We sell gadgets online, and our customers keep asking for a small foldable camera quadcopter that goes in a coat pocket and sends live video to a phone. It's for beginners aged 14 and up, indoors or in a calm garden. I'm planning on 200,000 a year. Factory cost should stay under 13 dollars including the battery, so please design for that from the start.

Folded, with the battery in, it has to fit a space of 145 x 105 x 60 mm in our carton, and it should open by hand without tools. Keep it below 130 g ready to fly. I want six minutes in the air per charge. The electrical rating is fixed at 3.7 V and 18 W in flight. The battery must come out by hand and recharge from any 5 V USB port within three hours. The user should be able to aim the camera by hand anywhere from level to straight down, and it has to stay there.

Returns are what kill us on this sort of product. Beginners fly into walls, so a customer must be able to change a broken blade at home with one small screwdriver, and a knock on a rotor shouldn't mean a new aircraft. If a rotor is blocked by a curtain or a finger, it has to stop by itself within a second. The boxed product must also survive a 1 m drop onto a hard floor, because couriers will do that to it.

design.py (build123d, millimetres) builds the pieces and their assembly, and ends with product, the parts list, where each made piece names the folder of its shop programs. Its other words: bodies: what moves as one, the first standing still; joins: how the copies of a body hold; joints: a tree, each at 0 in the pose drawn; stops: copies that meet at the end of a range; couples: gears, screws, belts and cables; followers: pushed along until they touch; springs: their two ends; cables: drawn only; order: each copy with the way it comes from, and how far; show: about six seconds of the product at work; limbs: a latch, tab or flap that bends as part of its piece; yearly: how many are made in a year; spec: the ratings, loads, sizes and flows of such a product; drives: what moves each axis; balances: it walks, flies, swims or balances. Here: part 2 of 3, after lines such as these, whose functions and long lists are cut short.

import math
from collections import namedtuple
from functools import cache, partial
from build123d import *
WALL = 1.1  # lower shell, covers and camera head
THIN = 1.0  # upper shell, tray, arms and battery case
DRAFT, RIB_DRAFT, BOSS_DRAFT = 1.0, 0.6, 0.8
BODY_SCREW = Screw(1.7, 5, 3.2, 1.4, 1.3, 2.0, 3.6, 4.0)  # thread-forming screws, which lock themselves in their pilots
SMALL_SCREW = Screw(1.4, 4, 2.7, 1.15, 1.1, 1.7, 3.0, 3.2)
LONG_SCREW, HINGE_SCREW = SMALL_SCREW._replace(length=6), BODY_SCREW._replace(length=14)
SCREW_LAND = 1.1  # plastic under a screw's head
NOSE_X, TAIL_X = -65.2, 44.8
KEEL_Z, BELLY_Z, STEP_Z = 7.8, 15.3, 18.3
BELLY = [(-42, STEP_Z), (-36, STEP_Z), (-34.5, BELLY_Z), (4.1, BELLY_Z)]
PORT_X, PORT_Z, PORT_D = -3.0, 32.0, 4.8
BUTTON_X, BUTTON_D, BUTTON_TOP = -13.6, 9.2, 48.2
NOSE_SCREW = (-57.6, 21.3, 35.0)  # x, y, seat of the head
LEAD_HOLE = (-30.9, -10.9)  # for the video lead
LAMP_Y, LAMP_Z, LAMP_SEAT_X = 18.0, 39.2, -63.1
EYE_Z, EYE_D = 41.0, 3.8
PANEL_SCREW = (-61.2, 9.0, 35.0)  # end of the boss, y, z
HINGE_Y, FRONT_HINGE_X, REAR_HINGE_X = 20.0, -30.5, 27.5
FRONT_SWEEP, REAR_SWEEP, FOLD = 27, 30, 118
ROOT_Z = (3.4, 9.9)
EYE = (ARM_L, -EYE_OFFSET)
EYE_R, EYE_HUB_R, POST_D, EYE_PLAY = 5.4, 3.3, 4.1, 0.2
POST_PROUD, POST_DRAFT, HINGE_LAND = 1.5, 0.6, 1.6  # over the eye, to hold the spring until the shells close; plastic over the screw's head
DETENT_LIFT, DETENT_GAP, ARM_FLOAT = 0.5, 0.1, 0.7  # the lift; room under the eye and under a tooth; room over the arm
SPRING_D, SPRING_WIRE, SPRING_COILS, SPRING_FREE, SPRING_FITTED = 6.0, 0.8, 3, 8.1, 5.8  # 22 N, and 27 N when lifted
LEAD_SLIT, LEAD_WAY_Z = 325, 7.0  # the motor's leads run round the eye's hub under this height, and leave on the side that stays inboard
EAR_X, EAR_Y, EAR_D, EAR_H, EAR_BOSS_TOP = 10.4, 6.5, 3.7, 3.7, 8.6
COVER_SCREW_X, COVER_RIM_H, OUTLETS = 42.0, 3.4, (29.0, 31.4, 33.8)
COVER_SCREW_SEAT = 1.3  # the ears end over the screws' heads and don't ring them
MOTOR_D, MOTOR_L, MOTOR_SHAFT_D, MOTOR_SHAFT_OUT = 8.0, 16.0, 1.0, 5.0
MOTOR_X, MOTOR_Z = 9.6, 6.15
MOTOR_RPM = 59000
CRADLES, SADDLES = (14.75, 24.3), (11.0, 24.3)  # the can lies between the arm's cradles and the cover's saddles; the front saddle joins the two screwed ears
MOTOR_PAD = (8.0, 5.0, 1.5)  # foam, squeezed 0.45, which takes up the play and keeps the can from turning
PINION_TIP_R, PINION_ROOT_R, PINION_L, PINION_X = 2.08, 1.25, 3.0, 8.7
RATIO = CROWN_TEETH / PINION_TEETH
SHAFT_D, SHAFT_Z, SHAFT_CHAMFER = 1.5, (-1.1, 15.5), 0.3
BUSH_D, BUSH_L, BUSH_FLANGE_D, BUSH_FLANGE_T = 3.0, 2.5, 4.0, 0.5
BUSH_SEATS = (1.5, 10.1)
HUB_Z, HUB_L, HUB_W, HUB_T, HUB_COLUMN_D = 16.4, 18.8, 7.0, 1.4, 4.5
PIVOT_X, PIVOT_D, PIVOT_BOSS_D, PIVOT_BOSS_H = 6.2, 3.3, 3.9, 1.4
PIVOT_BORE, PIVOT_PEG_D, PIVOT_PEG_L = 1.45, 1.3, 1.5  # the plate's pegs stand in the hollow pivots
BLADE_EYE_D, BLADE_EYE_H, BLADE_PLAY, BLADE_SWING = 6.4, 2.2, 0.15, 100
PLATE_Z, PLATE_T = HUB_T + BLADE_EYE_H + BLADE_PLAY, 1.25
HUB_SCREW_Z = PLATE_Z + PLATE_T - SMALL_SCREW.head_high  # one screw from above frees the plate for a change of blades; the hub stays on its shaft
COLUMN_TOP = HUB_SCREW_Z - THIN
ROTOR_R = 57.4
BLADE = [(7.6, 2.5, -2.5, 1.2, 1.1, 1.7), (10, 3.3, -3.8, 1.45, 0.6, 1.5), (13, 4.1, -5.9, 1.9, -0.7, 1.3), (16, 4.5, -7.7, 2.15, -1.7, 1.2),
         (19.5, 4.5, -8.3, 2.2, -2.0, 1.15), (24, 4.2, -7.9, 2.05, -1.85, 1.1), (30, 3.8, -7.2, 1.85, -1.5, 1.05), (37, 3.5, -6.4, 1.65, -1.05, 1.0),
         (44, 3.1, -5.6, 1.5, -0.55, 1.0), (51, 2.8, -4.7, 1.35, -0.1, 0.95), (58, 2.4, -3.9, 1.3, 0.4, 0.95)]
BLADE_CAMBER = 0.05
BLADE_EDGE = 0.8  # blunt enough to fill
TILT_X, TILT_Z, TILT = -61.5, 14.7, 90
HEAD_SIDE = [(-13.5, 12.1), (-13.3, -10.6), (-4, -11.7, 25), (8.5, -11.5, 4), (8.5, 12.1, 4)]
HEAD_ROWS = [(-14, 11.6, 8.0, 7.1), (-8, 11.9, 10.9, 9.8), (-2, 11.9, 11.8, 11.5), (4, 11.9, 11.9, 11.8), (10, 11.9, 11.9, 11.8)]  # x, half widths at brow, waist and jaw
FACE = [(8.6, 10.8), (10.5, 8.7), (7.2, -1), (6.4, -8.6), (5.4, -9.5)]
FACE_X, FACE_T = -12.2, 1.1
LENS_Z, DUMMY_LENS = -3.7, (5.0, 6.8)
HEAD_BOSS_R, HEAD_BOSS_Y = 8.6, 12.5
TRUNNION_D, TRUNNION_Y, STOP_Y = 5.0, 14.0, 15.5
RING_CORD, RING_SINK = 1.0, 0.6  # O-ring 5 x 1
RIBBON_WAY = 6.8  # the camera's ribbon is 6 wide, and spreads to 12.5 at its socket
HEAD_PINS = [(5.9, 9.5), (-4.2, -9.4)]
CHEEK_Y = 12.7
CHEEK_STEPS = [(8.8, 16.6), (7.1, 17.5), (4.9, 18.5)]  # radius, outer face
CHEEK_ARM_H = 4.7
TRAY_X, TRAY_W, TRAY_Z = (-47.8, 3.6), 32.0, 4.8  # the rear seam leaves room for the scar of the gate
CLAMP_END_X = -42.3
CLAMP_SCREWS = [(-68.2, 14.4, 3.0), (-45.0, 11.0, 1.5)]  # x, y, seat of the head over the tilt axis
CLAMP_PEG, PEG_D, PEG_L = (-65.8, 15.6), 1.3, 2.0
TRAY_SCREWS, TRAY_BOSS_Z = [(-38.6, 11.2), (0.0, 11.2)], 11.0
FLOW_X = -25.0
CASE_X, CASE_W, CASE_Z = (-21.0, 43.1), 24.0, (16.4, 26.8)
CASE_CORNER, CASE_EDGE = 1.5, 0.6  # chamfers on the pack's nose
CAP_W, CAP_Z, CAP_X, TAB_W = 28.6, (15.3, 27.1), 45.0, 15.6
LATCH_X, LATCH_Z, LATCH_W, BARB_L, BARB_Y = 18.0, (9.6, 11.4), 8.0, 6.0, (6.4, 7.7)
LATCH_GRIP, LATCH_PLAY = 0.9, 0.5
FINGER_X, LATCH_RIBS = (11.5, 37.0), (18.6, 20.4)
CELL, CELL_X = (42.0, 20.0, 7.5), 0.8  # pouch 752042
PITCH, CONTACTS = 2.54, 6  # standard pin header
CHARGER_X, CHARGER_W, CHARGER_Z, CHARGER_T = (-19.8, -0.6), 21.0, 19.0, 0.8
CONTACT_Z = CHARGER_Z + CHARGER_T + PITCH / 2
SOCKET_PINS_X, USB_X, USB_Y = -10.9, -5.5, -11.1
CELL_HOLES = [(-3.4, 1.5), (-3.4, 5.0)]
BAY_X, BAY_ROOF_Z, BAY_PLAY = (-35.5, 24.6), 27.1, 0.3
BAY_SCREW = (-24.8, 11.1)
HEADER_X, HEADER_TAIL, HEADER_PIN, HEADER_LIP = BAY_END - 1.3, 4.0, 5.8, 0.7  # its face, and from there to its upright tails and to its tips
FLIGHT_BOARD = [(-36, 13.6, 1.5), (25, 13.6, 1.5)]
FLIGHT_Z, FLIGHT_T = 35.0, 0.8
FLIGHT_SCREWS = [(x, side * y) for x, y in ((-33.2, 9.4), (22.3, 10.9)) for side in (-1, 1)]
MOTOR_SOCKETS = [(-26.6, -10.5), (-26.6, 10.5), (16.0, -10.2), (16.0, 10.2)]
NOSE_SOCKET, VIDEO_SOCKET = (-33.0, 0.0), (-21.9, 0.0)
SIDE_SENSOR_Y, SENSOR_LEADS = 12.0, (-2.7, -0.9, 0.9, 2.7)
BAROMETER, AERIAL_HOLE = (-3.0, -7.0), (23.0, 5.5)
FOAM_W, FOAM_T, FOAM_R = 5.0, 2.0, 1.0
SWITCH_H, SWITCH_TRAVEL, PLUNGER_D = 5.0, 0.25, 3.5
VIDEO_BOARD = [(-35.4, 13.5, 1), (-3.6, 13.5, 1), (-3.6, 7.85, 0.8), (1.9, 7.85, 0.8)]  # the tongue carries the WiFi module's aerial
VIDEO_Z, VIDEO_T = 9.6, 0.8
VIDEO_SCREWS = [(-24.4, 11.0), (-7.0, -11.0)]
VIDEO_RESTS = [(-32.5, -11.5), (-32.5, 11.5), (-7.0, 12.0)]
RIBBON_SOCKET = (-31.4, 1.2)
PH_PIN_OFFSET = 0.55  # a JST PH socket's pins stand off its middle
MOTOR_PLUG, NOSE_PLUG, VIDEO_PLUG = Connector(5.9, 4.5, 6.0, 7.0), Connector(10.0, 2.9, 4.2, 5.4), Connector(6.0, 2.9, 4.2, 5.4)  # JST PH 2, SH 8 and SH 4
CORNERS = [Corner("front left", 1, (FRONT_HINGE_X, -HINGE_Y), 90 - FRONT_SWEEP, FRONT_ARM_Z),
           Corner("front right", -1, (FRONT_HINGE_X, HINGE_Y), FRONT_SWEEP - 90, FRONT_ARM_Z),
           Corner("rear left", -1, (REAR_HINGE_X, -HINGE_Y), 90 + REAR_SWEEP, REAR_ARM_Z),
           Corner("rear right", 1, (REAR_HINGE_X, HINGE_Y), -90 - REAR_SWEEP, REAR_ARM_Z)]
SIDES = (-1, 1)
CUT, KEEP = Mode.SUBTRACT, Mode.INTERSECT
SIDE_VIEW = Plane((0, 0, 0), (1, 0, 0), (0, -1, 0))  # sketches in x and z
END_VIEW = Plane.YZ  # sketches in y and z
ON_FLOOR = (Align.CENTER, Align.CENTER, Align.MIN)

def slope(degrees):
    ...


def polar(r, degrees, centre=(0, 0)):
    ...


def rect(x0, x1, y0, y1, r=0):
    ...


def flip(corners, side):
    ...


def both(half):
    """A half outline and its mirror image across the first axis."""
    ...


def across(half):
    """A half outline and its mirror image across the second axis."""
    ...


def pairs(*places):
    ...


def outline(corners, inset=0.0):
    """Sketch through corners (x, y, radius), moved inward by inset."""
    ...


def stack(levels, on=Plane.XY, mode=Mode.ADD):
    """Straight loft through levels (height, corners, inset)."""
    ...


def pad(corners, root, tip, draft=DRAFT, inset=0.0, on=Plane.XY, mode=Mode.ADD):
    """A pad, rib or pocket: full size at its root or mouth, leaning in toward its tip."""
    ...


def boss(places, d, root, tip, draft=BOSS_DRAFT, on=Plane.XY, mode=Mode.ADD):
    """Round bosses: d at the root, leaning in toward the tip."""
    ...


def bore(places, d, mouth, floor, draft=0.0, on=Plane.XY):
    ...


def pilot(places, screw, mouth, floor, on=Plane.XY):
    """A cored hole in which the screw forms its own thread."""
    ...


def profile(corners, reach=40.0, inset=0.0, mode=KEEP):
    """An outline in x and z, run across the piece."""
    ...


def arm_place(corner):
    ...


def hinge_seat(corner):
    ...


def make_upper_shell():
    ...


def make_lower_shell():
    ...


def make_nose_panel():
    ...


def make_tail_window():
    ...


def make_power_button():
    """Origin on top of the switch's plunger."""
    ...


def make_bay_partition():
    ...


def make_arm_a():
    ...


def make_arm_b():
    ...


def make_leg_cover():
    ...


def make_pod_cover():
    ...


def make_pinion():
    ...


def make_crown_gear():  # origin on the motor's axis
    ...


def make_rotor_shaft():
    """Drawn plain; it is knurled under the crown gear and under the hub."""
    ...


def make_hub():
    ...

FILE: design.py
def make_hub_plate():
    pivots, rib = [(side * PIVOT_X, 0) for side in SIDES], 0.7
    with BuildPart() as plate:
        with BuildSketch():
            SlotOverall(HUB_L, HUB_W)
        extrude(amount=PLATE_T, taper=8)
        with BuildSketch(Plane.XY.offset(PLATE_T)):
            SlotOverall(HUB_L - 2 * rib - 0.4, HUB_W - 2 * rib - 0.4)
            Rectangle(HUB_L, rib, mode=CUT)
            Circle(SMALL_SCREW.seat / 2 + rib, mode=CUT)
            Rectangle(rib, HUB_W, mode=CUT)
            with Locations(*pivots):
                Rectangle(rib, HUB_W, mode=CUT)
        extrude(amount=-0.25, mode=CUT)
        boss([(0, 0)], HUB_COLUMN_D + 0.3, 0, COLUMN_TOP - PLATE_Z, 8)
        boss(pivots, PIVOT_PEG_D, 0, 0.3 - PIVOT_PEG_L, 0)
        boss(pivots, PIVOT_PEG_D, 0.3 - PIVOT_PEG_L, -PIVOT_PEG_L, 30)
        bore([(0, 0)], SMALL_SCREW.seat, PLATE_T, HUB_SCREW_Z - PLATE_Z, DRAFT)
        bore([(0, 0)], SMALL_SCREW.clear, PLATE_T, COLUMN_TOP - PLATE_Z)
    return plate.part


def make_hinge_spring():  # closed ends, drawn plain
    with BuildPart() as spring:
        boss([(0, 0)], SPRING_D, 0, SPRING_FITTED, 0)
        bore([(0, 0)], SPRING_D - 2 * SPRING_WIRE, 0, SPRING_FITTED)
    return spring.part


def blade_mean_line(row):
    r, lead, trail, lead_z, trail_z, _ = row
    camber = BLADE_CAMBER * (lead - trail) * min((r - BLADE[0][0]) / 7, 1)
    return [(lead + (trail - lead) * f, lead_z + (trail_z - lead_z) * f + 4 * camber * f * (1 - f)) for f in (0, 0.15, 0.35, 0.65, 1)]


def blade_section(row):
    r, thick = row[0], row[-1]
    edge = max(BLADE_EDGE, thick - 0.25 * (r - BLADE[0][0]) - 0.2)
    back, face = ([(y, z + way * (edge + (thick - edge) * full) / 2) for (y, z), full in zip(blade_mean_line(row), (0, 0.75, 1, 0.75, 0))] for way in (1, -1))
    with BuildSketch(END_VIEW.offset(r - PIVOT_X)) as section:
        with BuildLine():
            Spline(*back)
            Line(back[-1], face[-1])
            Spline(*face[::-1])
            Line(face[0], back[0])
        make_face()
    return section.sketch.face()


@cache
def make_propeller_blade_b():
    """The anticlockwise blade; origin on its pivot, under its eye."""
    tip = ROTOR_R - PIVOT_X
    with BuildPart() as blade:
        loft([blade_section(row) for row in BLADE])
        pad([(0, -12), (tip - 12, -12), (tip, -3.2, 4), (tip, 1.9, 4), (tip - 12, 12), (0, 12)], -4, 4, 0, mode=KEEP)
        boss([(0, 0)], BLADE_EYE_D, 0, BLADE_EYE_H, 0)
        pad([(1.5, -2.3), (4.5, -2.0, 6), (10.5, 1.0, 1.2), (4.5, 2.7, 6), (1.5, 2.3)], 1.2, 2.1, 10)  # root gusset
        bore([(0, 0)], PIVOT_D + 0.2, 0, BLADE_EYE_H)
    return blade.part


def make_propeller_blade_a():
    with BuildPart() as blade:
        add(mirror(make_propeller_blade_b(), Plane.XZ, mode=Mode.PRIVATE))
    return blade.part


# ---- Camera

@cache
def head_form(inset=0.0):
    """The left half of the head; with an inset, the room inside it, open at the split."""
    with BuildPart() as form:
        loft([END_VIEW.offset(x) * outline([(3, 15), (-6.9, 15), (-brow, 9), (-waist, -1), (-jaw, -8.9), (4.9 - jaw, -14), (3, -14)], inset) for x, brow, waist, jaw in HEAD_ROWS])
        pad(HEAD_SIDE, -bool(inset), 14, inset=inset, on=SIDE_VIEW, mode=KEEP)
    return form.part


def face_outline():
    return across([(0, FACE[0][1] + 0.15), *FACE, (0, FACE[-1][1] - 0.1)])


def ribbon_slot():
    return [(0, 1.2), (10, 1.2), (10, -13), (-1.2, -13), (-1.2, 0)]


def camera_half(pins):
    with BuildPart() as collar:  # the ledge behind the face
        add(head_form(THIN / 2))
        pad(rect(-14, FACE_X + FACE_T + WALL + 0.25, -13, 13), 0, 13, DRAFT, on=SIDE_VIEW, mode=KEEP)
    with BuildPart() as half:
        add(head_form())
        boss([(0, 0)], 2 * HEAD_BOSS_R, 9.5, HEAD_BOSS_Y, 3, SIDE_VIEW)
        add(head_form(WALL), mode=CUT)
        add(collar.part)
        with BuildPart(mode=CUT):  # the seat of the face
            pad(face_outline(), -15, FACE_X + 2, 0, on=END_VIEW)
            pad(rect(-16, FACE_X + FACE_T + 0.1, -14, 14), 0, 13, RIB_DRAFT, on=SIDE_VIEW, mode=KEEP)
        pad(face_outline(), FACE_X, FACE_X + 3, 0, 0.9, END_VIEW, CUT)
        bore([(0, 0)], TRUNNION_D + 2 * RING_CORD + 0.5, HEAD_BOSS_Y + 0.1, HEAD_BOSS_Y - RING_SINK, on=SIDE_VIEW)
        boss([(0, 0)], TRUNNION_D, HEAD_BOSS_Y - 1, STOP_Y, 0, SIDE_VIEW)
        pad([(0, 0), (0, 4), (-4, 4), (-4, -4), (4, -4), (4, 0)], TRUNNION_Y, STOP_Y + 1, 0, on=SIDE_VIEW, mode=CUT)  # a quarter is left as the stop
        bore([(0, 0)], TRUNNION_D - 2 * THIN, 10, TRUNNION_Y - THIN, DRAFT, SIDE_VIEW)
        pad(ribbon_slot(), -0.1, RIBBON_WAY / 2, on=SIDE_VIEW, mode=CUT)
        with BuildPart() as posts:
            boss(HEAD_PINS, 3.9, 12, 0, DRAFT, SIDE_VIEW)
            add(head_form(THIN / 2), mode=KEEP)
        if pins:
            boss(HEAD_PINS, 1.4, 0, -2, 2, SIDE_VIEW)
        else:
            bore(HEAD_PINS, 1.5, 0, 6, DRAFT, SIDE_VIEW)
    return half.part


def make_camera_housing_left():
    return camera_half(True)


def make_camera_housing_right():
    with BuildPart() as half:
        add(mirror(camera_half(False), Plane.XZ, mode=Mode.PRIVATE))
    return half.part


def make_camera_face():
    lenses, fork = [(0, LENS_Z), *[(side * DUMMY_LENS[0], DUMMY_LENS[1]) for side in SIDES]], 3.8
    with BuildPart() as ribs:
        pad(across([(0.35, 12), (0.35, fork + 0.2), (10, fork - 4.6), (10, fork - 5.4), (0, fork - 0.4)]), FACE_X + 0.1, FACE_X - 0.4, 8, on=END_VIEW)
        pad(face_outline(), FACE_X - 1, FACE_X + 1, 0, 0.3, END_VIEW, KEEP)
    with BuildPart() as face:
        pad(face_outline(), FACE_X + FACE_T, FACE_X, inset=0.08, on=END_VIEW)
        add(ribs.part)
        boss(lenses, 6.0, FACE_X + 0.1, FACE_X - 0.45, 25, END_VIEW)
        bore(lenses, 4.4, FACE_X - 0.5, FACE_X + 0.05, 35, END_VIEW)
        boss(lenses[1:], 2.8, FACE_X + 0.1, FACE_X - 0.3, 50, END_VIEW)
        bore(lenses[:1], 3.1, FACE_X - 1, FACE_X + 2, on=END_VIEW)
    return face.part


def cheek(side, way):
    """Half a cheek with its arm, above (way 1) or below the tilt axis."""
    end = TILT_Z + way * 10
    with BuildPart() as half:
        for r, y in CHEEK_STEPS:
            with BuildPart():
                boss([(TILT_X, TILT_Z)], 2 * r, -20, 20, 0, SIDE_VIEW)
                pad(flip(rect(TILT_X - 10, TILT_X + 10, CHEEK_Y, y), side), TILT_Z, end, RIB_DRAFT, mode=KEEP)
        with BuildPart():
            pad(flip([(TILT_X, CHEEK_Y), (TRAY_X[0] + 1, CHEEK_Y), (TRAY_X[0] + 1, 15.8), (TRAY_X[0] - 0.4, 15.95), (-51.6, 18.3), (TILT_X, 18.3)], side), TILT_Z, end, RIB_DRAFT)
            rise = [(-50.5, CHEEK_ARM_H), (-47.5, STEP_Z - TILT_Z - 0.2), (-40, STEP_Z - TILT_Z - 0.2)] if way > 0 else [(-53, CHEEK_ARM_H), (-48.4, 8), (-40, 8)]
            profile([(x, TILT_Z + way * z) for x, z in [(TILT_X - 1, -1), (TILT_X - 1, CHEEK_ARM_H), *rise, (-40, -1)]])
        # the inside
        pad(flip([(TILT_X + 3.6, 13.9), (-49.2, 13.9), (-49.2, 15.3), (-51.9, 17.1), (TILT_X + 3.6, 17.1)], side), TILT_Z - way * 0.1, TILT_Z + way * (CHEEK_ARM_H - WALL), mode=CUT)
        reach = STOP_Y if way > 0 else TRUNNION_Y
        bore([(TILT_X, TILT_Z)], TRUNNION_D + 0.2, -side * (CHEEK_Y - 1), -side * (reach + 0.25), on=SIDE_VIEW)
    return half.part


def ribbon_notch(mode=CUT):
    pad(rect(TRAY_X[0] - 1, TRAY_X[0] + 2, -RIBBON_WAY / 2 - 0.3, RIBBON_WAY / 2 + 0.3), TILT_Z + 0.1, TILT_Z - 2.6, 3, mode=mode)


def tray_rim():
    return [(-80, TILT_Z), (CLAMP_END_X, TILT_Z), (BELLY[0][0], STEP_Z), *BELLY[1:3], (20, BELLY_Z)]


@cache
def tray_form(inset=0.0):
    plan = rect(*TRAY_X, -TRAY_W / 2, TRAY_W / 2)
    with BuildPart() as form:
        stack([(20, plan, inset - 0.05), (TRAY_Z + 1.9 + inset / 2, plan, inset + 0.2), (TRAY_Z + inset, plan, inset / 2 + 2.1)])
        if not inset:
            profile([*tray_rim(), (20, 0), (-80, 0)])
    return form.part


def make_camera_tray():
    fixings, floor = pairs(*TRAY_SCREWS), TRAY_Z + THIN
    with BuildPart() as inside:
        boss(fixings, BODY_SCREW.seat + 2.4, TRAY_Z, TRAY_BOSS_Z + 0.6)
        boss(pairs(CLAMP_SCREWS[1]), SMALL_SCREW.boss + 0.3, TRAY_Z, TILT_Z)
        boss(VIDEO_SCREWS, SMALL_SCREW.boss + 0.1, TRAY_Z, VIDEO_Z)
        boss(VIDEO_RESTS, 1.7, TRAY_Z, VIDEO_Z)
        add(tray_form(THIN / 2), mode=KEEP)
    with BuildPart() as tray:
        add(tray_form())
        for side in SIDES:
            add(cheek(side, -1))
        boss([(FLOW_X, 0)], 10, TRAY_Z + 0.1, TRAY_Z - 1.1, 20)
        add(tray_form(THIN), mode=CUT)
        add(inside.part)
        bore([(FLOW_X, 0)], 7.4, floor + 0.1, TRAY_Z, 10)
        bore([(FLOW_X, 0)], 5.2, floor, 0)
        bore(fixings, BODY_SCREW.seat + 0.1, TRAY_Z - 0.1, TRAY_BOSS_Z - SCREW_LAND, BOSS_DRAFT)
        bore(fixings, BODY_SCREW.clear, TRAY_Z, TRAY_BOSS_Z + 1)
        bore(fixings, BODY_SCREW.boss + 0.15, TRAY_BOSS_Z + 1, TRAY_BOSS_Z)
        for x, y, seat in CLAMP_SCREWS:
            pilot(pairs((x, y)), LONG_SCREW, TILT_Z, TILT_Z + seat - LONG_SCREW.length - 0.5)
        bore(pairs(CLAMP_PEG), PEG_D + 0.15, TILT_Z, TILT_Z - PEG_L - 0.3)
        pilot(VIDEO_SCREWS, SMALL_SCREW, VIDEO_Z, VIDEO_Z - 3.8)
        ribbon_notch()
        for y in (-6, -3, 0, 3, 6):  # vents under the video board
            pad(rect(-17, -6, y - 0.6, y + 0.6, 0.55), floor + 0.2, TRAY_Z - 0.2, 0, mode=CUT)
    return tray.part


def make_camera_clamp():
    top = STEP_Z - 0.2
    with BuildPart() as clamp:
        pad(rect(TRAY_X[0], CLAMP_END_X - 0.1, -TRAY_W / 2 + 0.05, TRAY_W / 2 - 0.05), TILT_Z, top)
        for side in SIDES:
            add(cheek(side, 1))
        pad(rect(TRAY_X[0] + WALL, CLAMP_END_X - WALL - 0.1, -8.3, 8.3), TILT_Z - 0.1, top - WALL, mode=CUT)
        for x, y, seat in CLAMP_SCREWS:
            bore(pairs((x, y)), LONG_SCREW.seat - 0.15, TILT_Z + seat, TILT_Z + 10, -BOSS_DRAFT)
            bore(pairs((x, y)), LONG_SCREW.clear, TILT_Z, TILT_Z + seat)
        x, y, seat = CLAMP_SCREWS[0]
        for side in SIDES:  # the front seats open toward the head
            pad(flip(rect(x - 3, x + 1.4, CHEEK_Y - 1, y), side), TILT_Z + seat, TILT_Z + 10, -DRAFT, mode=CUT)
        boss(pairs(CLAMP_PEG), PEG_D, TILT_Z, TILT_Z - PEG_L)
    return clamp.part


# ---- Battery

def case_plan(end):
    return both([(CASE_X[0], CASE_W / 2 - CASE_CORNER), (CASE_X[0] + CASE_CORNER, CASE_W / 2), (end, CASE_W / 2)])


def nose_chamfer(z, way):
    """Breaks the edge across the pack's nose at height z; the pack lies toward way."""
    profile([(CASE_X[0] - 1, z - way), (CASE_X[0] + CASE_EDGE + 1, z - way), (CASE_X[0] - 1, z + way * (CASE_EDGE + 1))], mode=CUT)


def case_notches(mode=CUT):
    """Openings for the contact socket and the micro USB socket."""
    half = CONTACTS * PITCH / 2 + 0.2
    for notch in (rect(CASE_X[0] - 1, CASE_X[0] + 1.5, -half, half), rect(USB_X - 4, USB_X + 4, -CASE_W / 2 - 1, 1.3 - CASE_W / 2)):
        pad(notch, CASE_Z[1] - THIN + 0.1, CHARGER_Z + CHARGER_T - 0.15, RIB_DRAFT, mode=mode)


def make_battery_case():
    rim, floor = CASE_Z[1] - THIN, CASE_Z[0] + THIN
    with BuildPart() as cap:
        for half, low in ((CAP_W / 2, CAP_Z[0]), (TAB_W / 2, KEEL_Z + 0.2)):
            drop = CAP_Z[1] - low
            stack([(CAP_Z[1], rect(CASE_X[1], CAP_X, -half, half), 0),
                   (low, rect(CASE_X[1] + drop * slope(RIB_DRAFT), CAP_X - drop * slope(2), drop * slope(RIB_DRAFT) - half, half - drop * slope(RIB_DRAFT)), 0)])
    with BuildPart() as case:
        add(cap.part)
        pad(case_plan(CASE_X[1] + 0.7), rim, CASE_Z[0], RIB_DRAFT)
        pad(case_plan(CASE_X[1] + THIN - 0.03), rim, floor, RIB_DRAFT, THIN, mode=CUT)
        for side in SIDES:
            pad(flip(rect(CHARGER_X[0] + 1, CHARGER_X[1] - 1, CHARGER_W / 2 - 2.7, CHARGER_W / 2 - 1.5), side), floor - 0.1, CHARGER_Z)
        pad(rect(CHARGER_X[1] + 0.05, CELL_X - 0.1, -CASE_W / 2 + 0.6, CASE_W / 2 - 0.6), floor - 0.1, CHARGER_Z + CHARGER_T)
        case_notches()
        nose_chamfer(CASE_Z[0], 1)
        low, high = LATCH_Z
        barb, catch = KEEL_Z + WALL - LATCH_GRIP, LATCH_X + BARB_L
        pad(both([(LATCH_X - 1, BARB_Y[1], 1), (catch, BARB_Y[1]), (catch + 3, LATCH_W / 2, 2), (CASE_X[1] + 0.6, LATCH_W / 2)]), high, low, 0)
        for side in SIDES:
            pad([(catch, low), (catch - 0.05, barb), (LATCH_X + 3, barb), (LATCH_X, low)], *[side * y for y in BARB_Y], 0, on=SIDE_VIEW)
        grip = BARB_Y[0] - 1.5
        profile([(catch - 1.4, low), (catch - 1.3, barb + 0.3), (catch - 0.4, barb + 0.3), (catch + 0.6, low)], grip, mode=Mode.ADD)
        for x in LATCH_RIBS:
            pad(rect(x - 0.5, x + 0.5, -grip, grip), low, low - 0.4, 20)
    return case.part


def make_battery_lid():
    rim, over_sockets = CASE_Z[1] - THIN, CHARGER_Z + CHARGER_T + 2.9
    half = CONTACTS * PITCH / 2
    with BuildPart() as lid:
        pad(case_plan(CASE_X[1] - 0.1), rim, CASE_Z[1])
        nose_chamfer(CASE_Z[1], -1)
        pad(rect(CASE_X[0] + 0.05, CASE_X[0] + 1.25, -half, half), rim, over_sockets)
        pad(rect(USB_X - 3.8, USB_X + 3.8, 0.05 - CASE_W / 2, 1.25 - CASE_W / 2), rim, over_sockets)
        for side in SIDES:  # hold the board down and locate the lid
            pad(flip(rect(CHARGER_X[0] + 1.2, CHARGER_X[0] + 4.7, CHARGER_W / 2 - 0.85, CASE_W / 2 - THIN - 0.1), side), rim, CHARGER_Z + CHARGER_T + 0.05, RIB_DRAFT)
            pad(flip(rect(36, 42, CASE_W / 2 - THIN - 1.2, CASE_W / 2 - THIN - 0.1), side), rim, rim - 0.6)
    return lid.part


# ---- Boards, bare; their origins lie on the aircraft's z axis

def board(corners, thickness, holes):
    with BuildPart() as blank:
        pad(corners, 0, thickness, 0)
        for places, d in holes:
            bore(places, d, 0, thickness)
    return blank.part


def make_flight_board():
    motor_pins = [(x + side, y) for x, y in MOTOR_SOCKETS for side in SIDES]
    sensor_pins = pairs(*[(PORT_X + x, SIDE_SENSOR_Y) for x in SENSOR_LEADS])
    return board(both(FLIGHT_BOARD), FLIGHT_T, [(FLIGHT_SCREWS, SMALL_SCREW.clear), (motor_pins + sensor_pins + [AERIAL_HOLE], 0.75), (header_tails(), 1.1)])


def make_video_board():
    return board(both(VIDEO_BOARD), VIDEO_T, [(VIDEO_SCREWS, SMALL_SCREW.clear)])


def header_tails():
    return [(HEADER_X - HEADER_TAIL, y) for y in contact_ys()]


def contact_ys():
    return [(k - (CONTACTS - 1) / 2) * PITCH for k in range(CONTACTS)]


def make_battery_board():
    return board(rect(*CHARGER_X, -CHARGER_W / 2, CHARGER_W / 2, 0.8), CHARGER_T, [([(SOCKET_PINS_X, y) for y in contact_ys()], 1.0), (CELL_HOLES, 1.4)])


def foam_pad(long, wide, thick):
    with BuildPart() as foam:
        pad(rect(-long / 2, long / 2, -wide / 2, wide / 2, FOAM_R), 0, thick, 0)
    return foam.part


def make_barometer_foam():  # open-celled
    return foam_pad(FOAM_W, FOAM_W, FOAM_T)


def make_motor_pad():
    return foam_pad(*MOTOR_PAD)


# ---- Bought parts

def make_screw(screw):
    """Pan head screw for plastics, with a cross recess."""
    with BuildPart() as body:
        boss([(0, 0)], screw.head, 0, screw.head_high, 0)
        fillet(body.edges().group_by(Axis.Z)[-1], screw.head_high / 2)
        boss([(0, 0)], screw.d, 0, 0.8 * screw.d - screw.length, 0)
        boss([(0, 0)], screw.d, 0.8 * screw.d - screw.length, -screw.length, 26)
        with Locations((0, 0, screw.head_high)):
            for turn in (0, 90):
                Box(screw.d, screw.d / 4, screw.head_high, rotation=(0, 0, turn), mode=CUT)
    return body.part


def make_motor_can():
    with BuildPart() as can:
        boss([(0, 0)], MOTOR_D, -MOTOR_L, 0, 0)
        fillet(can.edges().group_by(Axis.Z)[-1], 0.4)
        boss([(0, 0)], 2.5, 0, 0.5, 0)
        bore([(0, 0)], MOTOR_D - 1, -MOTOR_L, 0.4 - MOTOR_L)
        bore([(0, 0)], MOTOR_SHAFT_D + 0.06, 0.5, 2 - MOTOR_L)
    return can.part


def make_motor_shaft():  # its knurl under the pinion is drawn plain
    with BuildPart() as shaft:
        boss([(0, 0)], MOTOR_SHAFT_D, 3 - MOTOR_L, MOTOR_SHAFT_OUT, 0)
        chamfer(shaft.edges().group_by(Axis.Z)[-1], 0.1)
    return shaft.part


def make_bush():
    """Origin under the flange."""
    with BuildPart() as bush:
        boss([(0, 0)], BUSH_FLANGE_D, 0, BUSH_FLANGE_T, 0)
        boss([(0, 0)], BUSH_D, 0, BUSH_FLANGE_T - BUSH_L, 0)
        chamfer(bush.edges().group_by(Axis.Z)[0], 0.2)
        bore([(0, 0)], SHAFT_D + 0.04, 1, -BUSH_L)
    return bush.part


def make_o_ring(bore_d, cord):
    with BuildPart() as ring:
        Torus((bore_d + cord) / 2, cord / 2)
    return ring.part


def make_lamp():
    """3 mm LED with its leads cut short."""
    with BuildPart() as lamp:
        boss([(0, 0)], 3, 0, 5.16, 0)
        fillet(lamp.edges().group_by(Axis.Z)[-1], 1.45)
        boss([(0, 0)], 3.8, 0, 1, 0)
        for x in (-1.27, 1.27):
            pad(rect(x - 0.25, x + 0.25, -0.25, 0.25), 0, -4, 0)
    return lamp.part


def sensor_optics(d, root, tip, on):
    """A round nose with two lenses side by side, emitter and receiver, each in a well of its own."""
    lenses = [(side * 0.23 * d, 0) for side in SIDES]
    boss([(0, 0)], d, root, tip, 0, on)
    bore(lenses, 0.4 * d, tip, tip - 0.6, on=on)
    boss(lenses, 0.36 * d, tip - 0.6, tip - 0.2, 45, on)


def make_front_sensor():
    with BuildPart() as sensor:
        sensor_optics(EYE_D, 0, 2.0, Plane.XY)
        pad(rect(-2.5, 2.5, -2.8, 2.8), 0, -2.5, 0)
    return sensor.part


def make_side_sensor():
    """Origin on the board's underside, amid the leads; it looks along +y."""
    axis = PORT_Z - FLIGHT_Z
    with BuildPart() as sensor:
        sensor_optics(4.2, 2.5, 4.5, Plane((0, 0, axis), (1, 0, 0), (0, 1, 0)))
        pad(rect(-3.2, 3.2, -1, 2.8), axis - 2.6, 0, 0)
        for x in SENSOR_LEADS:
            pad(rect(x - 0.22, x + 0.22, -0.2, 0.2), 0, FLIGHT_T + 0.6, 0)
    return sensor.part


def make_front_camera():
    """Origin on the shoulder that bears on the face; it looks along +z."""
    with BuildPart() as camera:
        boss([(0, 0)], 3, 0, 1.2, 0)
        boss([(0, 0)], 6, 0, -2, 0)
        pad(rect(-4, 4, -4, 4), -2, -5, 0)
        bore([(0, 0)], 1.8, 1.2, 1, 30)
    return camera.part


def make_flow_camera():
    with BuildPart() as camera:
        pad(rect(-3.5, 3.5, -3.5, 3.5), 0, -2.8, 0)
        boss([(0, 0)], 4.8, -2.8, -5.5, 0)
        bore([(0, 0)], 2, -5.5, -5.2, 30)
    return camera.part


def make_cell():
    with BuildPart() as cell:
        Box(*CELL, align=(Align.MIN, Align.CENTER, Align.MIN))
        fillet(cell.edges().filter_by(Axis.X), 2)
    return cell.part

def make_contact_header():
    """Origin in the middle of the face toward the battery."""
    with BuildPart() as header:
        pad(rect(-CONTACTS * PITCH / 2, CONTACTS * PITCH / 2, -PITCH / 2, PITCH / 2), -PITCH, 0, 0, on=END_VIEW)
        for y in contact_ys():
            pin = rect(y - 0.32, y + 0.32, -0.32, 0.32)
            stack([(-HEADER_TAIL, pin, 0), (HEADER_PIN - 0.5, pin, 0), (HEADER_PIN, pin, 0.17)], END_VIEW)
            pad(rect(-HEADER_TAIL - 0.32, -HEADER_TAIL + 0.32, y - 0.32, y + 0.32), -0.32, FLIGHT_Z + FLIGHT_T + 1 - CONTACT_Z, 0)
    return header.part


def make_contact_socket():
    """Origin on the board, amid its solder pins."""
    with BuildPart() as socket:
        pad(rect(-10, -1.5, -CONTACTS * PITCH / 2, CONTACTS * PITCH / 2), 0, PITCH, 0)
        for y in contact_ys():
            way_in = rect(y - 0.34, y + 0.34, PITCH / 2 - 0.34, PITCH / 2 + 0.34)
            stack([(-10, way_in, -0.5), (-9.4, way_in, 0), (-3.5, way_in, 0)], END_VIEW, CUT)
            pad(rect(-1.5, 0.2, y - 0.3, y + 0.3), PITCH / 2 - 0.2, PITCH / 2 + 0.2, 0)
            pad(rect(-0.2, 0.2, y - 0.3, y + 0.3), PITCH / 2, -CHARGER_T - 0.7, 0)
    return socket.part


def make_usb_socket():
    """Micro USB B, mouth 6.9 x 1.85; origin on the board, under the mouth."""
    shell = across([(2.7, 0), (3.75, 1), (3.75, 2.45, 0.4)])
    with BuildPart() as socket:
        pad(shell, 0, -5, 0, on=SIDE_VIEW)
        pad(shell, 0, -3.6, 0, 0.3, SIDE_VIEW, CUT)
        pad(rect(-2.5, 2.5, 1.3, 1.9), -0.8, -3.7, 0, on=SIDE_VIEW)
    return socket.part


def plug_outline(size):
    """A plug's section, with the key that sets it the right way round."""
    x, y = size.long / 2 - 0.5, size.wide / 2 - 0.5
    return [(-x, -y), (-0.6, -y), (-0.6, -y - 0.5), (0.6, -y - 0.5), (0.6, -y), (x, -y), (x, y), (-x, y)]


def make_socket(size, pins=()):
    with BuildPart() as socket:
        Box(size.long, size.wide, size.high, align=ON_FLOOR)
        pad(plug_outline(size), 1.2, size.high, 0, mode=CUT)
        for x in pins:
            pad(rect(x - 0.25, x + 0.25, PH_PIN_OFFSET - 0.25, PH_PIN_OFFSET + 0.25), 0, -3.4, 0)
    return socket.part


def make_plug(size):
    with BuildPart() as plug:
        pad(plug_outline(size), 1.2, size.plug_high, 0, -0.01)
    return plug.part


def make_ribbon_socket():
    with BuildPart() as socket:
        pad(rect(-2.8, 2.8, -8.05, 8.05), 0, 2, 0)
        pad(rect(-2.8, 0.5, -6.3, 6.3), 0.8, 1.2, 0, mode=CUT)
    return socket.part


def make_switch_body():
    with BuildPart() as body:
        pad(rect(-3, 3, -3, 3), 0, 3.5, 0)
        bore([(0, 0)], 3.7, 3.5, 2.2)
        for y in (-2.25, 2.25):
            pad(rect(-4.5, 4.5, y - 0.35, y + 0.35), 0, 0.3, 0)
    return body.part


def make_switch_plunger():
    with BuildPart() as plunger:
        boss([(0, 0)], PLUNGER_D, 2.7, SWITCH_H, 0)
        chamfer(plunger.edges().group_by(Axis.Z)[-1], 0.15)
    return plunger.part


def make_barometer():
    with BuildPart() as chip:
        pad(rect(-1, 1, -1.25, 1.25), 0, 1, 0)
    return chip.part


# ---- Where the pieces stand

ARMS = [arm_place(corner) for corner in CORNERS]
MOTORS = [arm * Location((MOTOR_X, 0, MOTOR_Z), (0, -90, 0)) for arm in ARMS]
HUBS = [arm * Location((0, 0, HUB_Z), (0, 0, 90)) for arm in ARMS]
BLADES = [[hub * Rot(0, 0, turn) * Pos(PIVOT_X, 0, HUB_T + BLADE_PLAY / 2) for turn in (0, 180)] for hub in HUBS]
CLOCKWISE, ANTICLOCKWISE = ([k for k, corner in enumerate(CORNERS) if corner.hand == hand] for hand in (1, -1))
HEAD = Pos(TILT_X, 0, TILT_Z)
UPSIDE_DOWN, FORWARD, REARWARD = Rot(180, 0, 0), Rot(0, -90, 0), Rot(0, 90, 0)
FLIGHT_TOP, VIDEO_TOP, CHARGER_TOP = FLIGHT_Z + FLIGHT_T, VIDEO_Z + VIDEO_T, CHARGER_Z + CHARGER_T
MOTOR_PLUGS = [Location((x, y, FLIGHT_TOP), (0, 0, 180 * (x > 0))) * Pos(0, -PH_PIN_OFFSET) for x, y in MOTOR_SOCKETS]
NOSE_PLUG_AT = Location((*NOSE_SOCKET, FLIGHT_TOP), (0, 0, 90))
VIDEO_PLUGS = [Location((*VIDEO_SOCKET, FLIGHT_TOP), (0, 0, 90)), Location((*LEAD_HOLE, VIDEO_TOP), (0, 0, 180))]

if __name__ == "__main__":
    body_screw, small_screw, long_screw, hinge_screw = make_screw(BODY_SCREW), make_screw(SMALL_SCREW), make_screw(LONG_SCREW), make_screw(HINGE_SCREW)
    arm_a, arm_b, leg_cover, pod_cover = make_arm_a(), make_arm_b(), make_leg_cover(), make_pod_cover()
    can, motor_shaft, pinion, crown_gear, rotor_shaft, bush = make_motor_can(), make_motor_shaft(), make_pinion(), make_crown_gear(), make_rotor_shaft(), make_bush()
    hub, hub_plate, blade_a, blade_b = make_hub(), make_hub_plate(), make_propeller_blade_a(), make_propeller_blade_b()
    motor_socket, motor_plug, video_socket, video_plug = make_socket(MOTOR_PLUG, SIDES), make_plug(MOTOR_PLUG), make_socket(VIDEO_PLUG), make_plug(VIDEO_PLUG)
    lamp, side_sensor, motor_pad = make_lamp(), make_side_sensor(), make_motor_pad()
    friction_ring, hinge_spring = make_o_ring(TRUNNION_D, RING_CORD), make_hinge_spring()
    assembly = Compound(children=[
        Location() * make_lower_shell(),  # Lower shell-1
        Location() * make_upper_shell(),  # Upper shell-1
        Location() * make_nose_panel(),  # Nose panel-1
        Location() * make_tail_window(),  # Tail window-1
        Location() * make_bay_partition(),  # Bay partition-1
        Location((BUTTON_X, 0, FLIGHT_TOP + SWITCH_H)) * make_power_button(),  # Power button-1
        *[Pos(*c.hinge, hinge_seat(c) - HINGE_LAND) * UPSIDE_DOWN * hinge_screw for c in CORNERS],  # Hinge screw
        *[Pos(*c.hinge, c.z + ROOT_Z[1]) * hinge_spring for c in CORNERS],  # Hinge spring
        *[Pos(*at, NOSE_SCREW[2]) * UPSIDE_DOWN * body_screw for at in pairs(NOSE_SCREW)],  # Nose screw
        *[Pos(PANEL_SCREW[0] + SCREW_LAND, side * PANEL_SCREW[1], PANEL_SCREW[2]) * REARWARD * body_screw for side in SIDES],  # Panel screw
        *[Pos(*at, BAY_ROOF_Z + THIN) * body_screw for at in pairs(BAY_SCREW)],  # Partition screw
        *[Pos(LAMP_SEAT_X + 1, side * LAMP_Y, LAMP_Z) * FORWARD * lamp for side in SIDES],  # Lamp
        Pos(NOSE_X - 0.05, 0, EYE_Z) * FORWARD * make_front_sensor(),  # Front infrared sensor-1
        Location((HEADER_X, 0, CONTACT_Z)) * make_contact_header(),  # Contact header-1
        Location((0, 0, FLIGHT_Z)) * make_flight_board(),  # Flight board-1
        *[Pos(*at, FLIGHT_TOP) * small_screw for at in FLIGHT_SCREWS],  # Flight board screw
        Location((BUTTON_X, 0, FLIGHT_TOP)) * make_switch_body(),  # Switch body-1
        Location((BUTTON_X, 0, FLIGHT_TOP)) * make_switch_plunger(),  # Switch plunger-1
        Location((*BAROMETER, FLIGHT_TOP)) * make_barometer(),  # Barometer-1
        Location((*BAROMETER, FLIGHT_TOP + 1)) * make_barometer_foam(),  # Barometer foam-1
        *[Location((PORT_X, side * SIDE_SENSOR_Y, FLIGHT_Z), (0, 0, 90 - 90 * side)) * side_sensor for side in SIDES],  # Side infrared sensor
        *[at * motor_socket for at in MOTOR_PLUGS],  # Motor socket
        *[at * motor_plug for at in MOTOR_PLUGS],  # Motor plug
        NOSE_PLUG_AT * make_socket(NOSE_PLUG),  # Nose socket-1
        NOSE_PLUG_AT * make_plug(NOSE_PLUG),  # Nose plug-1
        *[at * video_socket for at in VIDEO_PLUGS],  # Video socket
        *[at * video_plug for at in VIDEO_PLUGS],  # Video plug
        *[ARMS[k] * arm_a for k in CLOCKWISE],  # Arm A
        *[ARMS[k] * arm_b for k in ANTICLOCKWISE],  # Arm B
        *[arm * leg_cover for arm in ARMS[:2]],  # Leg cover
        *[arm * pod_cover for arm in ARMS[2:]],  # Pod cover
        *[arm * Pos(*at, COVER_SCREW_SEAT) * UPSIDE_DOWN * long_screw for arm in ARMS for at in [*pairs((EAR_X, EAR_Y)), (COVER_SCREW_X, 0)]],  # Arm screw
        *[arm * Pos(sum(CRADLES) / 2, 0, WALL) * motor_pad for arm in ARMS],  # Motor pad
        *[at * can for at in MOTORS],  # Motor can
        *[at * motor_shaft for at in MOTORS],  # Motor shaft
        *[at * Pos(0, 0, MOTOR_X - PINION_X) * pinion for at in MOTORS],  # Pinion
        *[arm * Pos(0, 0, MOTOR_Z) * crown_gear for arm in ARMS],  # Crown gear
        *[arm * Pos(0, 0, SHAFT_Z[0]) * rotor_shaft for arm in ARMS],  # Rotor shaft
        *[arm * Pos(0, 0, z) * Rot(turn, 0, 0) * bush for arm in ARMS for z, turn in zip(BUSH_SEATS, (0, 180))],  # Bush
        *[at * hub for at in HUBS],  # Hub
        *[at * Pos(0, 0, PLATE_Z) * hub_plate for at in HUBS],  # Hub plate
        *[at * Pos(0, 0, HUB_SCREW_Z) * small_screw for at in HUBS],  # Hub screw
        *[at * blade_a for k in CLOCKWISE for at in BLADES[k]],  # Propeller blade A
        *[at * blade_b for k in ANTICLOCKWISE for at in BLADES[k]],  # Propeller blade B
        Location() * make_camera_tray(),  # Camera tray-1
        Location() * make_camera_clamp(),  # Camera clamp-1
        *[Pos(*at, TRAY_BOSS_Z - SCREW_LAND) * UPSIDE_DOWN * body_screw for at in pairs(*TRAY_SCREWS)],  # Tray screw
        *[Pos(x, side * y, TILT_Z + seat) * long_screw for x, y, seat in CLAMP_SCREWS for side in SIDES],  # Clamp screw
        Location((0, 0, VIDEO_Z)) * make_video_board(),  # Video board-1
        *[Pos(*at, VIDEO_TOP) * small_screw for at in VIDEO_SCREWS],  # Video board screw
        Location((*RIBBON_SOCKET, VIDEO_TOP)) * make_ribbon_socket(),  # Ribbon socket-1
        Location((FLOW_X, 0, VIDEO_Z)) * make_flow_camera(),  # Flow camera-1
        HEAD * make_camera_housing_left(),  # Camera housing left-1
        HEAD * make_camera_housing_right(),  # Camera housing right-1
        HEAD * make_camera_face(),  # Camera face-1
        HEAD * Pos(FACE_X + FACE_T, 0, LENS_Z) * FORWARD * make_front_camera(),  # Front camera-1
        *[HEAD * Location((0, side * (HEAD_BOSS_Y - RING_SINK + CHEEK_Y) / 2, 0), (90, 0, 0)) * friction_ring for side in SIDES],  # Friction ring
        Location() * make_battery_case(),  # Battery case-1
        Location() * make_battery_lid(),  # Battery lid-1
        Location((CELL_X, 0, CASE_Z[0] + THIN)) * make_cell(),  # Cell-1
        Location((0, 0, CHARGER_Z)) * make_battery_board(),  # Battery board-1
        Location((SOCKET_PINS_X, 0, CHARGER_TOP)) * make_contact_socket(),  # Contact socket-1
        Location((USB_X, USB_Y, CHARGER_TOP)) * make_usb_socket(),  # USB socket-1
    ])


# ---- The product

GREY, DARK = "#7c8189 plastic", "#474747 plastic"
UP, DOWN, AHEAD, ASTERN = [0, 0, 1], [0, 0, -1], [-1, 0, 0], [1, 0, 0]
MOTOR_NAME = f"coreless motor 8 x 16, knurled shaft 1, 3.7 V, {MOTOR_RPM} rpm, 0.5 ohm"
SWITCH_NAME = "tactile switch 6 x 6 x 5, surface mount, 1.6 N"
WIRE_D = 0.6


def made(name, material, finish):
    return {name: {"folder": name.lower().replace(" ", "_"), "material": material, "finish": finish}}


def bought(name, sold_as, material, finish, grams):
    return {name: {"bought": sold_as, "material": material, "finish": finish, "grams": grams}}


def screws(size, *names):
    return {name: {"bought": f"TAPPING {size.d}x{size.length}", "finish": "blackened steel"} for name in names}


def copies(name, *numbers):
    return [f"{name}-{n}" for n in numbers]


def spot(place, x=0, y=0, z=0):
    return [round(v, 3) for v in (place * Pos(x, y, z)).position]


def way(place, x, y, z):
    return [round(v, 5) for v in (place * Pos(x, y, z)).position - place.position]


def put(names, origin=None, travel=15):
    return {"put": [names] if isinstance(names, str) else names, **({"from": origin, "travel": travel} if origin else {})}


def wire(finish, points, start, end, d=WIRE_D):
    """A lead through points (body, place); start and end are its directions there."""
    places = [Vector(*p) for _, p in points]
    between = [((b - a).normalized() + (c - b).normalized()).normalized() for a, b, c in zip(places, places[1:], places[2:])]
    return {"d": d, "finish": finish, "through": [[body, [round(v, 2) for v in p], [round(v, 3) for v in heading]] for (body, p), heading in zip(points, [start, *between, end])]}


def stowed(corner):
    """Both blades swung back along the arm, the hub turned so that they clear the body."""
    swing = corner.hand * 90
    return {f"{corner.name} rotor": -12, f"{corner.name} blade 1": swing, f"{corner.name} blade 2": -swing}


def on_frame(*points):
    return [("frame", p) for p in points]


bodies, joins, joints, stops, couples, drives, springs, followers, cables, arm_groups = {"frame": ["Lower shell-1"]}, [], [], [], [], [], [], [], [], []
for k, corner in enumerate(CORNERS):
    n, name, hand, arm, front = k + 1, corner.name, corner.hand, ARMS[k], k < 2
    kind, count = ("A", CLOCKWISE.index(k)) if hand > 0 else ("B", ANTICLOCKWISE.index(k))
    arm_copy, cover = f"Arm {kind}-{count + 1}", f"Leg cover-{n}" if front else f"Pod cover-{n - 2}"
    blades, bushes = copies(f"Propeller blade {kind}", 2 * count + 1, 2 * count + 2), copies("Bush", 2 * n - 1, 2 * n)
    arm_screws, eye_top = copies("Arm screw", *range(3 * k + 1, 3 * k + 4)), corner.z + ROOT_Z[1]
    motor_pad_copy, can_copy, spindle, pinion_copy, gear, shaft, hub_copy, plate = (f"{piece}-{n}" for piece in ("Motor pad", "Motor can", "Motor shaft", "Pinion", "Crown gear", "Rotor shaft", "Hub", "Hub plate"))
    bodies |= {f"{name} arm": [arm_copy, cover, can_copy, motor_pad_copy, *bushes, *arm_screws], f"{name} motor": [spindle, pinion_copy], f"{name} rotor": [shaft, gear, hub_copy, plate, f"Hub screw-{n}"]}
    joins += [[bushes[0], cover, "press"], [bushes[1], arm_copy, "press"],  # the gear's hub between their flanges also keeps them in
              [pinion_copy, spindle, "press"], [gear, shaft, "press"], [hub_copy, shaft, "press"],  # each on a knurl, for good
              [motor_pad_copy, cover, "glue"], [f"Motor socket-{n}", "Flight board-1", "solder"],
              [f"Motor plug-{n}", f"Motor socket-{n}", "press"]]  # every plug holds by its friction lock, and pulls out by hand
    joints += [{"name": f"{name} fold", "type": "turn-slide", "on": "frame", "moves": f"{name} arm", "at": [*corner.hinge, corner.z + sum(ROOT_Z) / 2], "axis": [0, 0, hand],
                "range": {"turn": [0, FOLD], "slide": sorted([0, hand * ARM_FLOAT])}, "lifted": True,  # the arm rises on its detent as it turns
                "after": stowed(corner) | (stowed(CORNERS[k + 2]) | {f"{CORNERS[k + 2].name} fold.turn": FOLD} if front else {}), "holds_by": [arm_copy, "Lower shell-1"]},
               {"name": f"{name} rotor", "type": "hinge", "on": f"{name} arm", "moves": f"{name} rotor", "at": spot(arm, z=MOTOR_Z), "axis": [0, 0, -hand]},
               {"name": f"{name} motor", "type": "hinge", "on": f"{name} arm", "moves": f"{name} motor", "at": spot(MOTORS[k]), "axis": way(arm, hand, 0, 0)}]
    stops += [{"joint": f"{name} fold.turn", "at": end, "between": [arm_copy, "Lower shell-1"]} for end in (0, FOLD)]
    springs.append({"copy": f"Hinge spring-{n}", "from": [f"{name} arm", [*corner.hinge, eye_top]], "to": ["frame", [*corner.hinge, eye_top + SPRING_FITTED]]})
    followers.append({"joint": f"{name} fold.slide", "between": [arm_copy, "Lower shell-1"], "toward": -hand})
    couples.append({"follows": f"{name} motor", "drive": f"{name} rotor", "ratio": RATIO, "between": [pinion_copy, gear]})
    # The motor gives 0.83 mNm lasting at 1.5 A and 1.12 mNm at 2 A, and 85% of it passes the mesh; hovering asks about 3.4 mNm of a front rotor and 2.8 of a rear one.
    drives.append({"joint": f"{name} rotor", "by": [can_copy, spindle], "rated": 0.0031, "peak": 0.0042, "speed": 7900 * 6})
    for j, blade in enumerate(blades):
        bodies[f"{name} blade {j + 1}"] = [blade]
        joints.append({"name": f"{name} blade {j + 1}", "type": "hinge", "on": f"{name} rotor", "moves": f"{name} blade {j + 1}", "at": spot(BLADES[k][j], z=BLADE_EYE_H / 2), "axis": [0, 0, -hand],
                       "range": [-BLADE_SWING, BLADE_SWING], "holds_by": "load"})  # free on its pivot: centrifugal force holds it out
    arm_groups += [{"group": f"motor {n}", "steps": [put([can_copy, spindle]), put(pinion_copy, way(arm, -1, 0, 0), 8)]},
                   {"group": f"gear {n}", "steps": [put(gear), put(shaft, UP, 12)]},
                   {"group": f"cover {n}", "steps": [put(cover), put([bushes[0], motor_pad_copy], UP, 10)]},
                   {"group": f"arm {n}", "steps": [put(arm_copy), put(bushes[1], DOWN), put(f"@gear {n}", DOWN, 25), put(f"@motor {n}", DOWN), put(f"@cover {n}", DOWN), put(arm_screws, DOWN, 10),
                                                   put(hub_copy, UP, 8)]}]  # an anvil backs the shaft through the cover's hole
    side, (x, y) = math.copysign(1, corner.hinge[1]), MOTOR_SOCKETS[k]
    for pole, colour in zip(SIDES, ("red", "blue") if hand > 0 else ("white", "black")):  # the first lead of each pair is plus, on the pin toward the board's end
        gap, pin = 0.35 * pole, pole if front else -pole
        round_hub = [(*polar(EYE_HUB_R + 0.55, angle, EYE), 5 - gap) for angle in (158, 185, 212, 240, 268, 295)]
        in_arm = [(MOTOR_X + MOTOR_L - 0.4, 1.4 * pole, MOTOR_Z), (33, 2.0 * pole, MOTOR_Z), (COVER_SCREW_X, 2.9 * pole, 6.4), (52, 1.2 * pole, 6.4), (60, gap, 5.8 - gap), (64.4, -1.6, 5.1 - gap), *round_hub,
                  *[(*polar(EYE_HUB_R + 0.55, LEAD_SLIT + 5 * pole, EYE), z) for z in (LEAD_WAY_Z, ROOT_Z[1] + 0.3)]]
        # The loop's fixed end is as far from the slit when the arm is folded as when it is open, and nearer in between.
        if front:
            loop = [(FRONT_HINGE_X - 1.5 + gap, side * (13.0 + gap), 44.2), (x + pin - 2.2, y - side * (0.4 - gap), 45.2)]
        else:
            loop = [(REAR_HINGE_X - 0.7, side * 14.8, 23.4 + gap), (22.5, side * 14.7, 26 + gap), (x + 3.4 - gap, side * 14.7, 31), (x + pin + 0.8, side * 14.7, 38), (x + pin, side * 14.3, 42.6), (x + pin, y + side * 2, 44.8)]
        cables.append(wire(f"{colour} plastic", [(f"{name} arm", spot(arm, u, hand * v, w)) for u, v, w in in_arm] + on_frame(*loop, (x + pin, y, FLIGHT_TOP + MOTOR_PLUG.plug_high)), way(arm, 1, 0, 0), DOWN))

# Electrics
# VBAT 3.7 V, 5.2 A hovering and 8.5 A at peak: cell with its protection -> cell leads -> battery board -> contact socket -> header, all six pins soldered into the flight board's planes, three a pole.
# +3V0 0.1 A: regulator on the flight board, for processor, radio, inertial sensor, barometer and the three infrared sensors. The button starts it, the processor holds it on,
#   and lets go at a second press, after ten idle minutes or once it has landed on a low cell; off, the aircraft draws under 5 uA.
# VCAM 3.0 to 4.2 V, 0.45 A: switched on the flight board -> lamps, and video lead -> video board, whose boost converter holds 4 V for its regulators: +3V3 for the WiFi module and the flow camera,
#   and from that +2V8 and +1V2 for the front camera.
# VBUS 5 V, 0.3 A: USB socket -> charger on the battery board.
# Motors, 1.65 A in front and 1.35 A behind when hovering: one MOSFET, diode and 20 milliohm shunt each -> motor plug -> two leads of 0.08 mm2 through hinge and arm. The processor reads each shunt,
#   caps its motor at 2 A by the duty, and stops all four when one stays at that cap for 0.5 s at under half duty, which is a blocked rotor.
# Lamps and front infrared sensor: nose plug. Side infrared sensors: soldered to the flight board. One MOSFET pulses the three emitters at 38 kHz.
# Front camera: 24-way ribbon with the 8-bit parallel port, JPEG from the sensor. Flow camera: soldered under the video board.
# Stop: the power button and the handset stop the processor's outputs, and pull-downs hold the MOSFETs off; pulling the battery isolates all. There are no brakes or encoders.
nose_top, video_top = FLIGHT_TOP + NOSE_PLUG.plug_high, FLIGHT_TOP + VIDEO_PLUG.plug_high
for side in SIDES:
    for pole, colour, pin in ((1, "red", 3.5), (-1, "black", 2.5)):
        z = LAMP_Z + 1.27 * pole
        cables.append(wire(f"{colour} plastic", on_frame((LAMP_SEAT_X + 4.5, side * LAMP_Y, z), (-52, side * 15, z + 1), (-43, side * (pin + 0.6), 44), (NOSE_SOCKET[0] - 2.4, side * pin, nose_top + 2.4), (NOSE_SOCKET[0], side * pin, nose_top)), ASTERN, DOWN))
for y, colour in ((-1.5, "red"), (-0.5, "yellow"), (0.5, "white"), (1.5, "black")):
    cables.append(wire(f"{colour} plastic", on_frame((NOSE_X + 2.45, y, EYE_Z), (-50, y, 42), (NOSE_SOCKET[0] - 2.4, y, nose_top + 2.4), (NOSE_SOCKET[0], y, nose_top)), ASTERN, DOWN))
for y, colour in ((-1.5, "red"), (-0.5, "black"), (0.5, "yellow"), (1.5, "white")):
    cables.append(wire(f"{colour} plastic", on_frame((LEAD_HOLE[0] - y, LEAD_HOLE[1], VIDEO_TOP + VIDEO_PLUG.plug_high), (-33 - 0.7 * y, 0.5 * y - 9.6, 21), (-38.3, 0.7 * y - 7.5, 26), (-39, 0.7 * y - 7, 35),
                                                    (-36.5, 0.7 * y - 7, 41), (-29, 0.7 * y - 6, 43.6), (VIDEO_SOCKET[0] - 1.6, y - 0.8, video_top + 2.6), (VIDEO_SOCKET[0], y, video_top)), UP, DOWN))
for (x, y), colour in zip(CELL_HOLES, ("red", "black")):
    cables.append(wire(f"{colour} plastic", [("battery", (CELL_X, y, CHARGER_TOP + 4.2)), ("battery", (x, y, CHARGER_TOP))], AHEAD, DOWN, 1.3))
cables.append(wire("#c07820 plastic", [("camera", spot(HEAD, FACE_X + FACE_T + 5, 0, LENS_Z)), ("camera", spot(HEAD, 0, 0, -1.4)), *on_frame((TRAY_X[0], 0, TILT_Z - 1.3), (RIBBON_SOCKET[0] - 2.8, RIBBON_SOCKET[1], VIDEO_TOP + 1))], ASTERN, ASTERN, 0.3))
cables.append(wire("white plastic", on_frame((*AERIAL_HOLE, FLIGHT_TOP), (26, 6.5, 41), (34, 7, 42), (38, 1, 41.5), (37, -8, 41)), UP, [0, -1, 0]))  # aerial, 31 long; its far end is free

bodies |= {"camera": ["Camera housing left-1", "Camera housing right-1", "Camera face-1", "Front camera-1", *copies("Friction ring", 1, 2)],
           "button": ["Power button-1", "Switch plunger-1"],
           "battery": ["Battery case-1", "Battery lid-1", "Cell-1", "Battery board-1", "Contact socket-1", "USB socket-1"]}
joints += [{"name": "camera tilt", "type": "hinge", "on": "frame", "moves": "camera", "at": spot(HEAD), "axis": [0, -1, 0], "range": [0, TILT], "lifted": True, "holds_by": ["Friction ring-1", "Camera tray-1"]},
           {"name": "button", "type": "slide", "on": "frame", "moves": "button", "at": [BUTTON_X, 0, BUTTON_TOP], "axis": DOWN, "range": [0, SWITCH_TRAVEL], "holds_by": ["Switch plunger-1", "Switch body-1"]},
           {"name": "battery", "type": "slide", "on": "frame", "moves": "battery", "at": [CAP_X, 0, CONTACT_Z], "axis": ASTERN, "range": [0, 70], "comes_out": True, "after": {"battery latch": 4}, "holds_by": ["battery latch", "Lower shell-1"]}]
stops += [{"joint": "camera tilt", "at": end, "between": ["Camera housing left-1", "Camera tray-1"]} for end in (0, TILT)]
stops.append({"joint": "battery", "at": 0, "between": ["Battery case-1", "Bay partition-1"]})
limbs = [{"name": "battery latch", "of": "Battery case-1", "box": [[LATCH_X - 2, -LATCH_W, KEEL_Z - 1], [CASE_X[1] - 0.5, LATCH_W, LATCH_Z[1] + 1]], "at": [CASE_X[1] - 0.5, 0, sum(LATCH_Z) / 2], "axis": [0, 1, 0], "range": [0, 5]}]
on_flight_board = ["Contact header-1", "Barometer-1", "Nose socket-1", "Video socket-1", *copies("Side infrared sensor", 1, 2), "Switch body-1"]
joins += [[copy, "Flight board-1", "solder"] for copy in on_flight_board]
joins += [[copy, "Video board-1", "solder"] for copy in ("Video socket-2", "Ribbon socket-1", "Flow camera-1")]
joins += [[copy, "Battery board-1", "solder"] for copy in ("Contact socket-1", "USB socket-1")]
joins += [[copy, "Nose panel-1", "glue"] for copy in ("Lamp-1", "Lamp-2", "Front infrared sensor-1")]
joins += [["Nose plug-1", "Nose socket-1", "press"], ["Video plug-1", "Video socket-1", "press"], ["Video plug-2", "Video socket-2", "press"],
          ["Tail window-1", "Upper shell-1", "glue"], ["Camera housing right-1", "Camera housing left-1", "glue"], ["Camera face-1", "Camera housing left-1", "glue"], ["Front camera-1", "Camera face-1", "glue"],
          ["Barometer foam-1", "Barometer-1", "glue"],  # it is stuck to the board round the chip, whose port stays open
          ["Battery lid-1", "Battery case-1", "weld"],  # by ultrasound; the bead that melts is not drawn
          ["Cell-1", "Battery case-1", "glue"],  # with double-sided tape
          ["Power button-1", "Switch plunger-1", "press"]]  # its flange also keeps it under the roof
rotors = [f"{corner.name} rotor" for corner in CORNERS]
folds = [f"{corner.name} fold.turn" for corner in CORNERS]

product = {
    "name": "Folding camera quadcopter (toy drone)",
    "yearly": 200000,
    "balances": True,
    "pieces": {
        **made("Lower shell", "ABS", GREY), **made("Upper shell", "ABS", GREY), **made("Nose panel", "ABS", GREY), **made("Power button", "ABS", GREY),
        **made("Tail window", "PC", "#5c5f63 plastic"), **made("Bay partition", "ABS", DARK),
        **made("Arm A", "ABS", DARK), **made("Arm B", "ABS", DARK), **made("Leg cover", "ABS", DARK), **made("Pod cover", "ABS", DARK),
        **made("Pinion", "PA6", "white plastic"), **made("Crown gear", "acetal (POM)", "white plastic"), **made("Rotor shaft", "stainless steel 304", "stainless steel"),
        **made("Hinge spring", "spring steel", "zinc steel"), **made("Hub", "PA6", DARK), **made("Hub plate", "ABS", DARK), **made("Propeller blade A", "PP", DARK), **made("Propeller blade B", "PP", DARK),
        **made("Camera tray", "ABS", DARK), **made("Camera clamp", "ABS", DARK), **made("Camera housing left", "ABS", "#383838 plastic"), **made("Camera housing right", "ABS", "#383838 plastic"),
        **made("Camera face", "PC", "#3c464a plastic"), **made("Battery case", "ABS", DARK), **made("Battery lid", "ABS", DARK),
        **made("Flight board", "FR4", "green"), **made("Video board", "FR4", "green"), **made("Battery board", "FR4", "green"), **made("Barometer foam", "foam", "black foam"), **made("Motor pad", "foam", "black foam"),
        **screws(HINGE_SCREW, "Hinge screw"), **screws(BODY_SCREW, "Nose screw", "Panel screw", "Partition screw", "Tray screw"),
        **screws(LONG_SCREW, "Arm screw", "Clamp screw"), **screws(SMALL_SCREW, "Hub screw", "Flight board screw", "Video board screw"),
        **bought("Motor can", MOTOR_NAME, "steel, nickel plated", "nickel", 3.4), **bought("Motor shaft", MOTOR_NAME, "stainless steel", "steel", 0.12),
        **bought("Bush", "flanged sintered bush 1.5 x 3 x 2.5, flange 4 x 0.5", "sintered bronze", "bronze", 0.1),
        **bought("Switch body", SWITCH_NAME, "pa6", "black plastic", 0.25), **bought("Switch plunger", SWITCH_NAME, "pom", "grey plastic", 0.03),
        **bought("Cell", "lithium polymer pouch cell 752042, 3.7 V, 0.6 Ah, 25 C, with protection board 12 A and thermistor", "cell in aluminium foil", "aluminium", 13.5),
        **bought("Contact header", "pin header 1 x 6, 2.54 mm, angled, long tails, gold plated, 3 A a pin", "brass in pa6", "gold", 0.65),
        **bought("Contact socket", "pin socket 1 x 6, 2.54 mm, angled, 3 A a pin", "pa6", "black plastic", 0.55),
        **bought("USB socket", "micro USB B socket, surface mount, 5 V", "stainless steel", "steel", 0.2),
        **bought("Motor socket", "JST PH socket, 2 ways, 2 A", "pa6", "white plastic", 0.12), **bought("Motor plug", "JST PH plug, 2 ways, 2 A", "pa6", "white plastic", 0.08),
        **bought("Nose socket", "JST SH socket, 8 ways, 1 A", "pa6", "white plastic", 0.12), **bought("Nose plug", "JST SH plug, 8 ways, 1 A", "pa6", "white plastic", 0.08),
